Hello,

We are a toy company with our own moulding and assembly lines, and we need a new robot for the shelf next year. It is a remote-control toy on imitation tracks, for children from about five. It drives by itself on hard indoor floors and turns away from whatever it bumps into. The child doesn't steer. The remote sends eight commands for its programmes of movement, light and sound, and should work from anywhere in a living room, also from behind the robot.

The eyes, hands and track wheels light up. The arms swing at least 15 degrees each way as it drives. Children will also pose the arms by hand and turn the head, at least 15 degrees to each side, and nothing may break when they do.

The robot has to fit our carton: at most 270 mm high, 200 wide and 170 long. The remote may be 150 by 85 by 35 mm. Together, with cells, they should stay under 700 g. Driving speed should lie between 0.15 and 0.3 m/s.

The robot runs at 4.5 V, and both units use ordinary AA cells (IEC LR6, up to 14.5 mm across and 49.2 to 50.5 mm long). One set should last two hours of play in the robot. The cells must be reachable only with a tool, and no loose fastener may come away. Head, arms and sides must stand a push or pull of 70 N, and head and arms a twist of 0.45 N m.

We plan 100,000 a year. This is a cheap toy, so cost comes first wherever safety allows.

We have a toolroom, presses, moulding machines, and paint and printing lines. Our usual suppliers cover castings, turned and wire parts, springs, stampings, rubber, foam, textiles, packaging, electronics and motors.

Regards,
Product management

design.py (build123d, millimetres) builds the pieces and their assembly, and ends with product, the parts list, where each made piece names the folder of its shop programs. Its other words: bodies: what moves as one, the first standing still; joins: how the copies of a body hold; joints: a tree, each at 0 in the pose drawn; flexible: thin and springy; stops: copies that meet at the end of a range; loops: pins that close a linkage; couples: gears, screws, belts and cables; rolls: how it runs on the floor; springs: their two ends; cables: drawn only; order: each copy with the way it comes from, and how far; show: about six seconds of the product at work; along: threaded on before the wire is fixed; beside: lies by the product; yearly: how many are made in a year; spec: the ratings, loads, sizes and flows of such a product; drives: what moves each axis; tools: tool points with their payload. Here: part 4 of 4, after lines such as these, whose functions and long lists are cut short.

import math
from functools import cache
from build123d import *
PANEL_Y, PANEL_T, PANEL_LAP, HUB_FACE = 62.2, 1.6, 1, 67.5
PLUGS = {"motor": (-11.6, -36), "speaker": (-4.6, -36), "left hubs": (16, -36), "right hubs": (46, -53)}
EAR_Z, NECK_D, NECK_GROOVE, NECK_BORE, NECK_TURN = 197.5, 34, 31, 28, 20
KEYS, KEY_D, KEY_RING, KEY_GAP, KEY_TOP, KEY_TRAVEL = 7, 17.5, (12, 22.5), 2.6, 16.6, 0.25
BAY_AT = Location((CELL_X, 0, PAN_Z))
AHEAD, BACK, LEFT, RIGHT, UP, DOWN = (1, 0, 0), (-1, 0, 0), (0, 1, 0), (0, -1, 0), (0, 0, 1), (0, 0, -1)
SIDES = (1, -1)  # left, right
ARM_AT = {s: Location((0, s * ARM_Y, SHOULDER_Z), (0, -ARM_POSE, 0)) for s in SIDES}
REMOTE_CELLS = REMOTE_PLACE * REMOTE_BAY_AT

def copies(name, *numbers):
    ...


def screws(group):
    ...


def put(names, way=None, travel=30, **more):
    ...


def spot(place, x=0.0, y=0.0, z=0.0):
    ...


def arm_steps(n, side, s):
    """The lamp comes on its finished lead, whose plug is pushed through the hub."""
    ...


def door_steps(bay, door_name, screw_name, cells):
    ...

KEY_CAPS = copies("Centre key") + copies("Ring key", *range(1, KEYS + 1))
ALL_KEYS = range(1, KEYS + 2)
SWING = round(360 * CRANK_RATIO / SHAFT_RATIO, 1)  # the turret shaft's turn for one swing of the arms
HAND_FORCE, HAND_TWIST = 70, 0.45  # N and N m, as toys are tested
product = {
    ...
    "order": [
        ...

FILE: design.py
        # Crown wheel and pinion are pressed on while an anvil reaches the shaft's other end
        {"group": "turret", "steps": [put("Turret shaft-1"), put("Crown wheel-1", UP, 15), put("Turret bush-1", DOWN), put("Turret carrier-1", DOWN),
            put("Pinion-2", DOWN), put("@axle", DOWN), put("Turret cover-1", DOWN, 15), put(screws("turret"), DOWN, 15)]},
        {"group": "motor", "steps": [put(["Motor-1", "Motor shaft-1"]), put("Pinion-1", AHEAD, 10)]},
        {"group": "crank shaft", "steps": [put("Crank shaft-1"), put("Crank gear-1", RIGHT, 15)]},
        {"group": "gearbox", "steps": [
            put("Gearbox right-1"), put(copies("Gear pin", 1, 2, 3, 4), LEFT), put("@motor", LEFT), put("@turret", LEFT, 45),
                put("@crank shaft", LEFT), put("Crank-2", RIGHT, 12),
            put("Compound gear-3", LEFT), put("First crown-1", LEFT), put("Compound gear-1", LEFT), put("Compound gear-2", LEFT),
                put("Gearbox left-1", LEFT), put(screws("gearbox"), RIGHT),
            put("Crank-1", LEFT, 12), put("Rod-1", LEFT, 12), put("Rod-2", RIGHT, 12), put("Crank screw-1", LEFT, 12),
                put("Crank screw-2", RIGHT, 12)]},
        {"group": "board", "steps": [put("Main board-1"), put(["Power switch-1", "Power switch lever-1"], DOWN, 10),
            put(["Battery plug-1", "Waist plug-1", *copies("Plug", *range(1, len(PLUGS) + 1))], UP, 10)]},
        {"group": "chassis", "steps": [
            put("Floor pan-1"), put(copies("Idler", 1, 2), UP), put("Idler axle-1", LEFT), put("Idler axle-2", RIGHT),
                put([*copies("End contact", 1, 2), *copies("Bridge contact", 1, 2)], DOWN),
            put(["Speaker-1", "Speaker cone-1"], UP), put("@board", UP), put(screws("board"), UP), put("@gearbox", UP, 45), put(screws("feet"), UP)]},
        {"group": "left panel", "steps": [put("Left panel-1"), put(copies("LED", 1, 2), RIGHT, 15)]},
        {"group": "right panel", "steps": [put("Right panel-1"), put(copies("LED", 3, 4), LEFT, 15)]},
        {"group": "base front", "steps": [put("Base front-1"), put("Base badge-1", AHEAD)]},
        *arm_steps(1, "Left", 1), *arm_steps(2, "Right", -1),
        {"group": "face", "steps": [put("Face insert-1"), put(copies("LED", 5, 6), BACK, 15)]},
        {"group": "neck", "steps": [put("Neck-1"), put("Neck ring-1", DOWN, 10)]},
        {"group": "head", "steps": [put("Head front-1"), put("Brow band-1", AHEAD, 40), put("@face", BACK, 55), put(copies("Ear cap", 1, 2), BACK),
            put("@neck", BACK), put("Head rear-1", BACK, 45), put(screws("head"), BACK, 65)]},
        {"group": "chest board", "steps": [put("Chest board-1"), put(["Waist plug-2", "Receiver plug-1", *copies("Lamp plug", 1, 2, 3)], BACK, 10), put("Receiver-1", AHEAD, 15)]},
        {"group": "chest", "steps": [put("Torso front-1"), put(["Chest trim-1", "Shield-1"], AHEAD, 40), put("@chest board", BACK, 55),
            put(screws("chest board"), BACK, 45)]},
        {"group": "torso back", "steps": [put("Torso rear-1"), put("Receiver-2", AHEAD)]},
        put("Base rear-1"), put("@chassis", AHEAD, 80), put("@left panel", AHEAD, 80), put("@right panel", AHEAD, 80), put("@base front", AHEAD, 100),
            put(screws("base"), BACK, 80), put(screws("pan"), DOWN, 12),
        # The chest is screwed to the hip, and the robot lies on its face in a nest. Arms and head drop into their half seats one at a time
        put("@chest", AHEAD, 50), put(screws("waist"), BACK, 50),
        *(put(f"@{side} arm", path=[[-24, 0, 0], [0, s * 60, 0]]) for s, side in zip(SIDES, ("left", "right"))), put("@head", BACK, 50),
        put("@torso back", BACK, 60), put(screws("torso"), BACK, 65),
        *door_steps(BAY_AT, "Battery door-1", "Door screw-1", copies("Cell", 1, 2, 3)),
        {"group": "key board", "steps": [put("Remote board-1"), put([*copies("Key switch", *ALL_KEYS), *copies("Key button", *ALL_KEYS)], UP, 10)]},
        {"group": "keypad", "steps": [put("Remote top-1"), put(KEY_CAPS, DOWN, 20)]},
        {"group": "remote", "steps": [
            put("Remote bottom-1"), put(["Bridge contact-3", *copies("End contact", 3, 4)], DOWN), put(["Emitter-1", "Aerial-1"], UP, 15),
                put("@key board", UP, 15), put(screws("remote board"), UP, 15), put("@keypad", UP, 20), put(screws("remote"), DOWN, 25),
            *door_steps(REMOTE_CELLS, "Remote door-1", "Door screw-2", copies("Cell", 4, 5))]},
        put("@remote", LEFT, 50),
    ],
    "show": [{"move": {"power switch": 4}, "seconds": 0.3}, {"move": {"key 1": KEY_TRAVEL}, "seconds": 0.2},
        {"light": True, "move": {"key 1": 0}, "seconds": 0.3},
             {"move": {"turret shaft": -SWING, "turret": SWING}, "seconds": 2.2, "steady": True},
                 {"move": {"turret shaft": -SWING - 360}, "seconds": 1, "steady": True},
             {"move": {"left arm": 90, "right arm": 60, "head": NECK_TURN}, "seconds": 1},
                 {"move": {"left arm": 0, "right arm": 0, "head": -NECK_TURN}, "seconds": 1}],
    "spec": {"size": [None, None, 245], "volts": 4.5, "grams": 610,  # mass: an estimate, 520 for the robot and 90 for its remote
             "loads": [{"on": "Head front-1", "newtons": HAND_FORCE, "way": DOWN, "at": [4, 0, 244]},
                       {"on": "Left arm front-1", "newtons": HAND_FORCE, "way": LEFT, "at": spot(ARM_AT[1], 4, 11.5)},
                       {"on": "Left panel-1", "newtons": HAND_FORCE, "way": RIGHT, "at": [10, HUB_FACE - 2, 26]},
                       *({"joint": name, "newton_metres": HAND_TWIST} for name in ("head", "left arm", "right arm"))]},
}
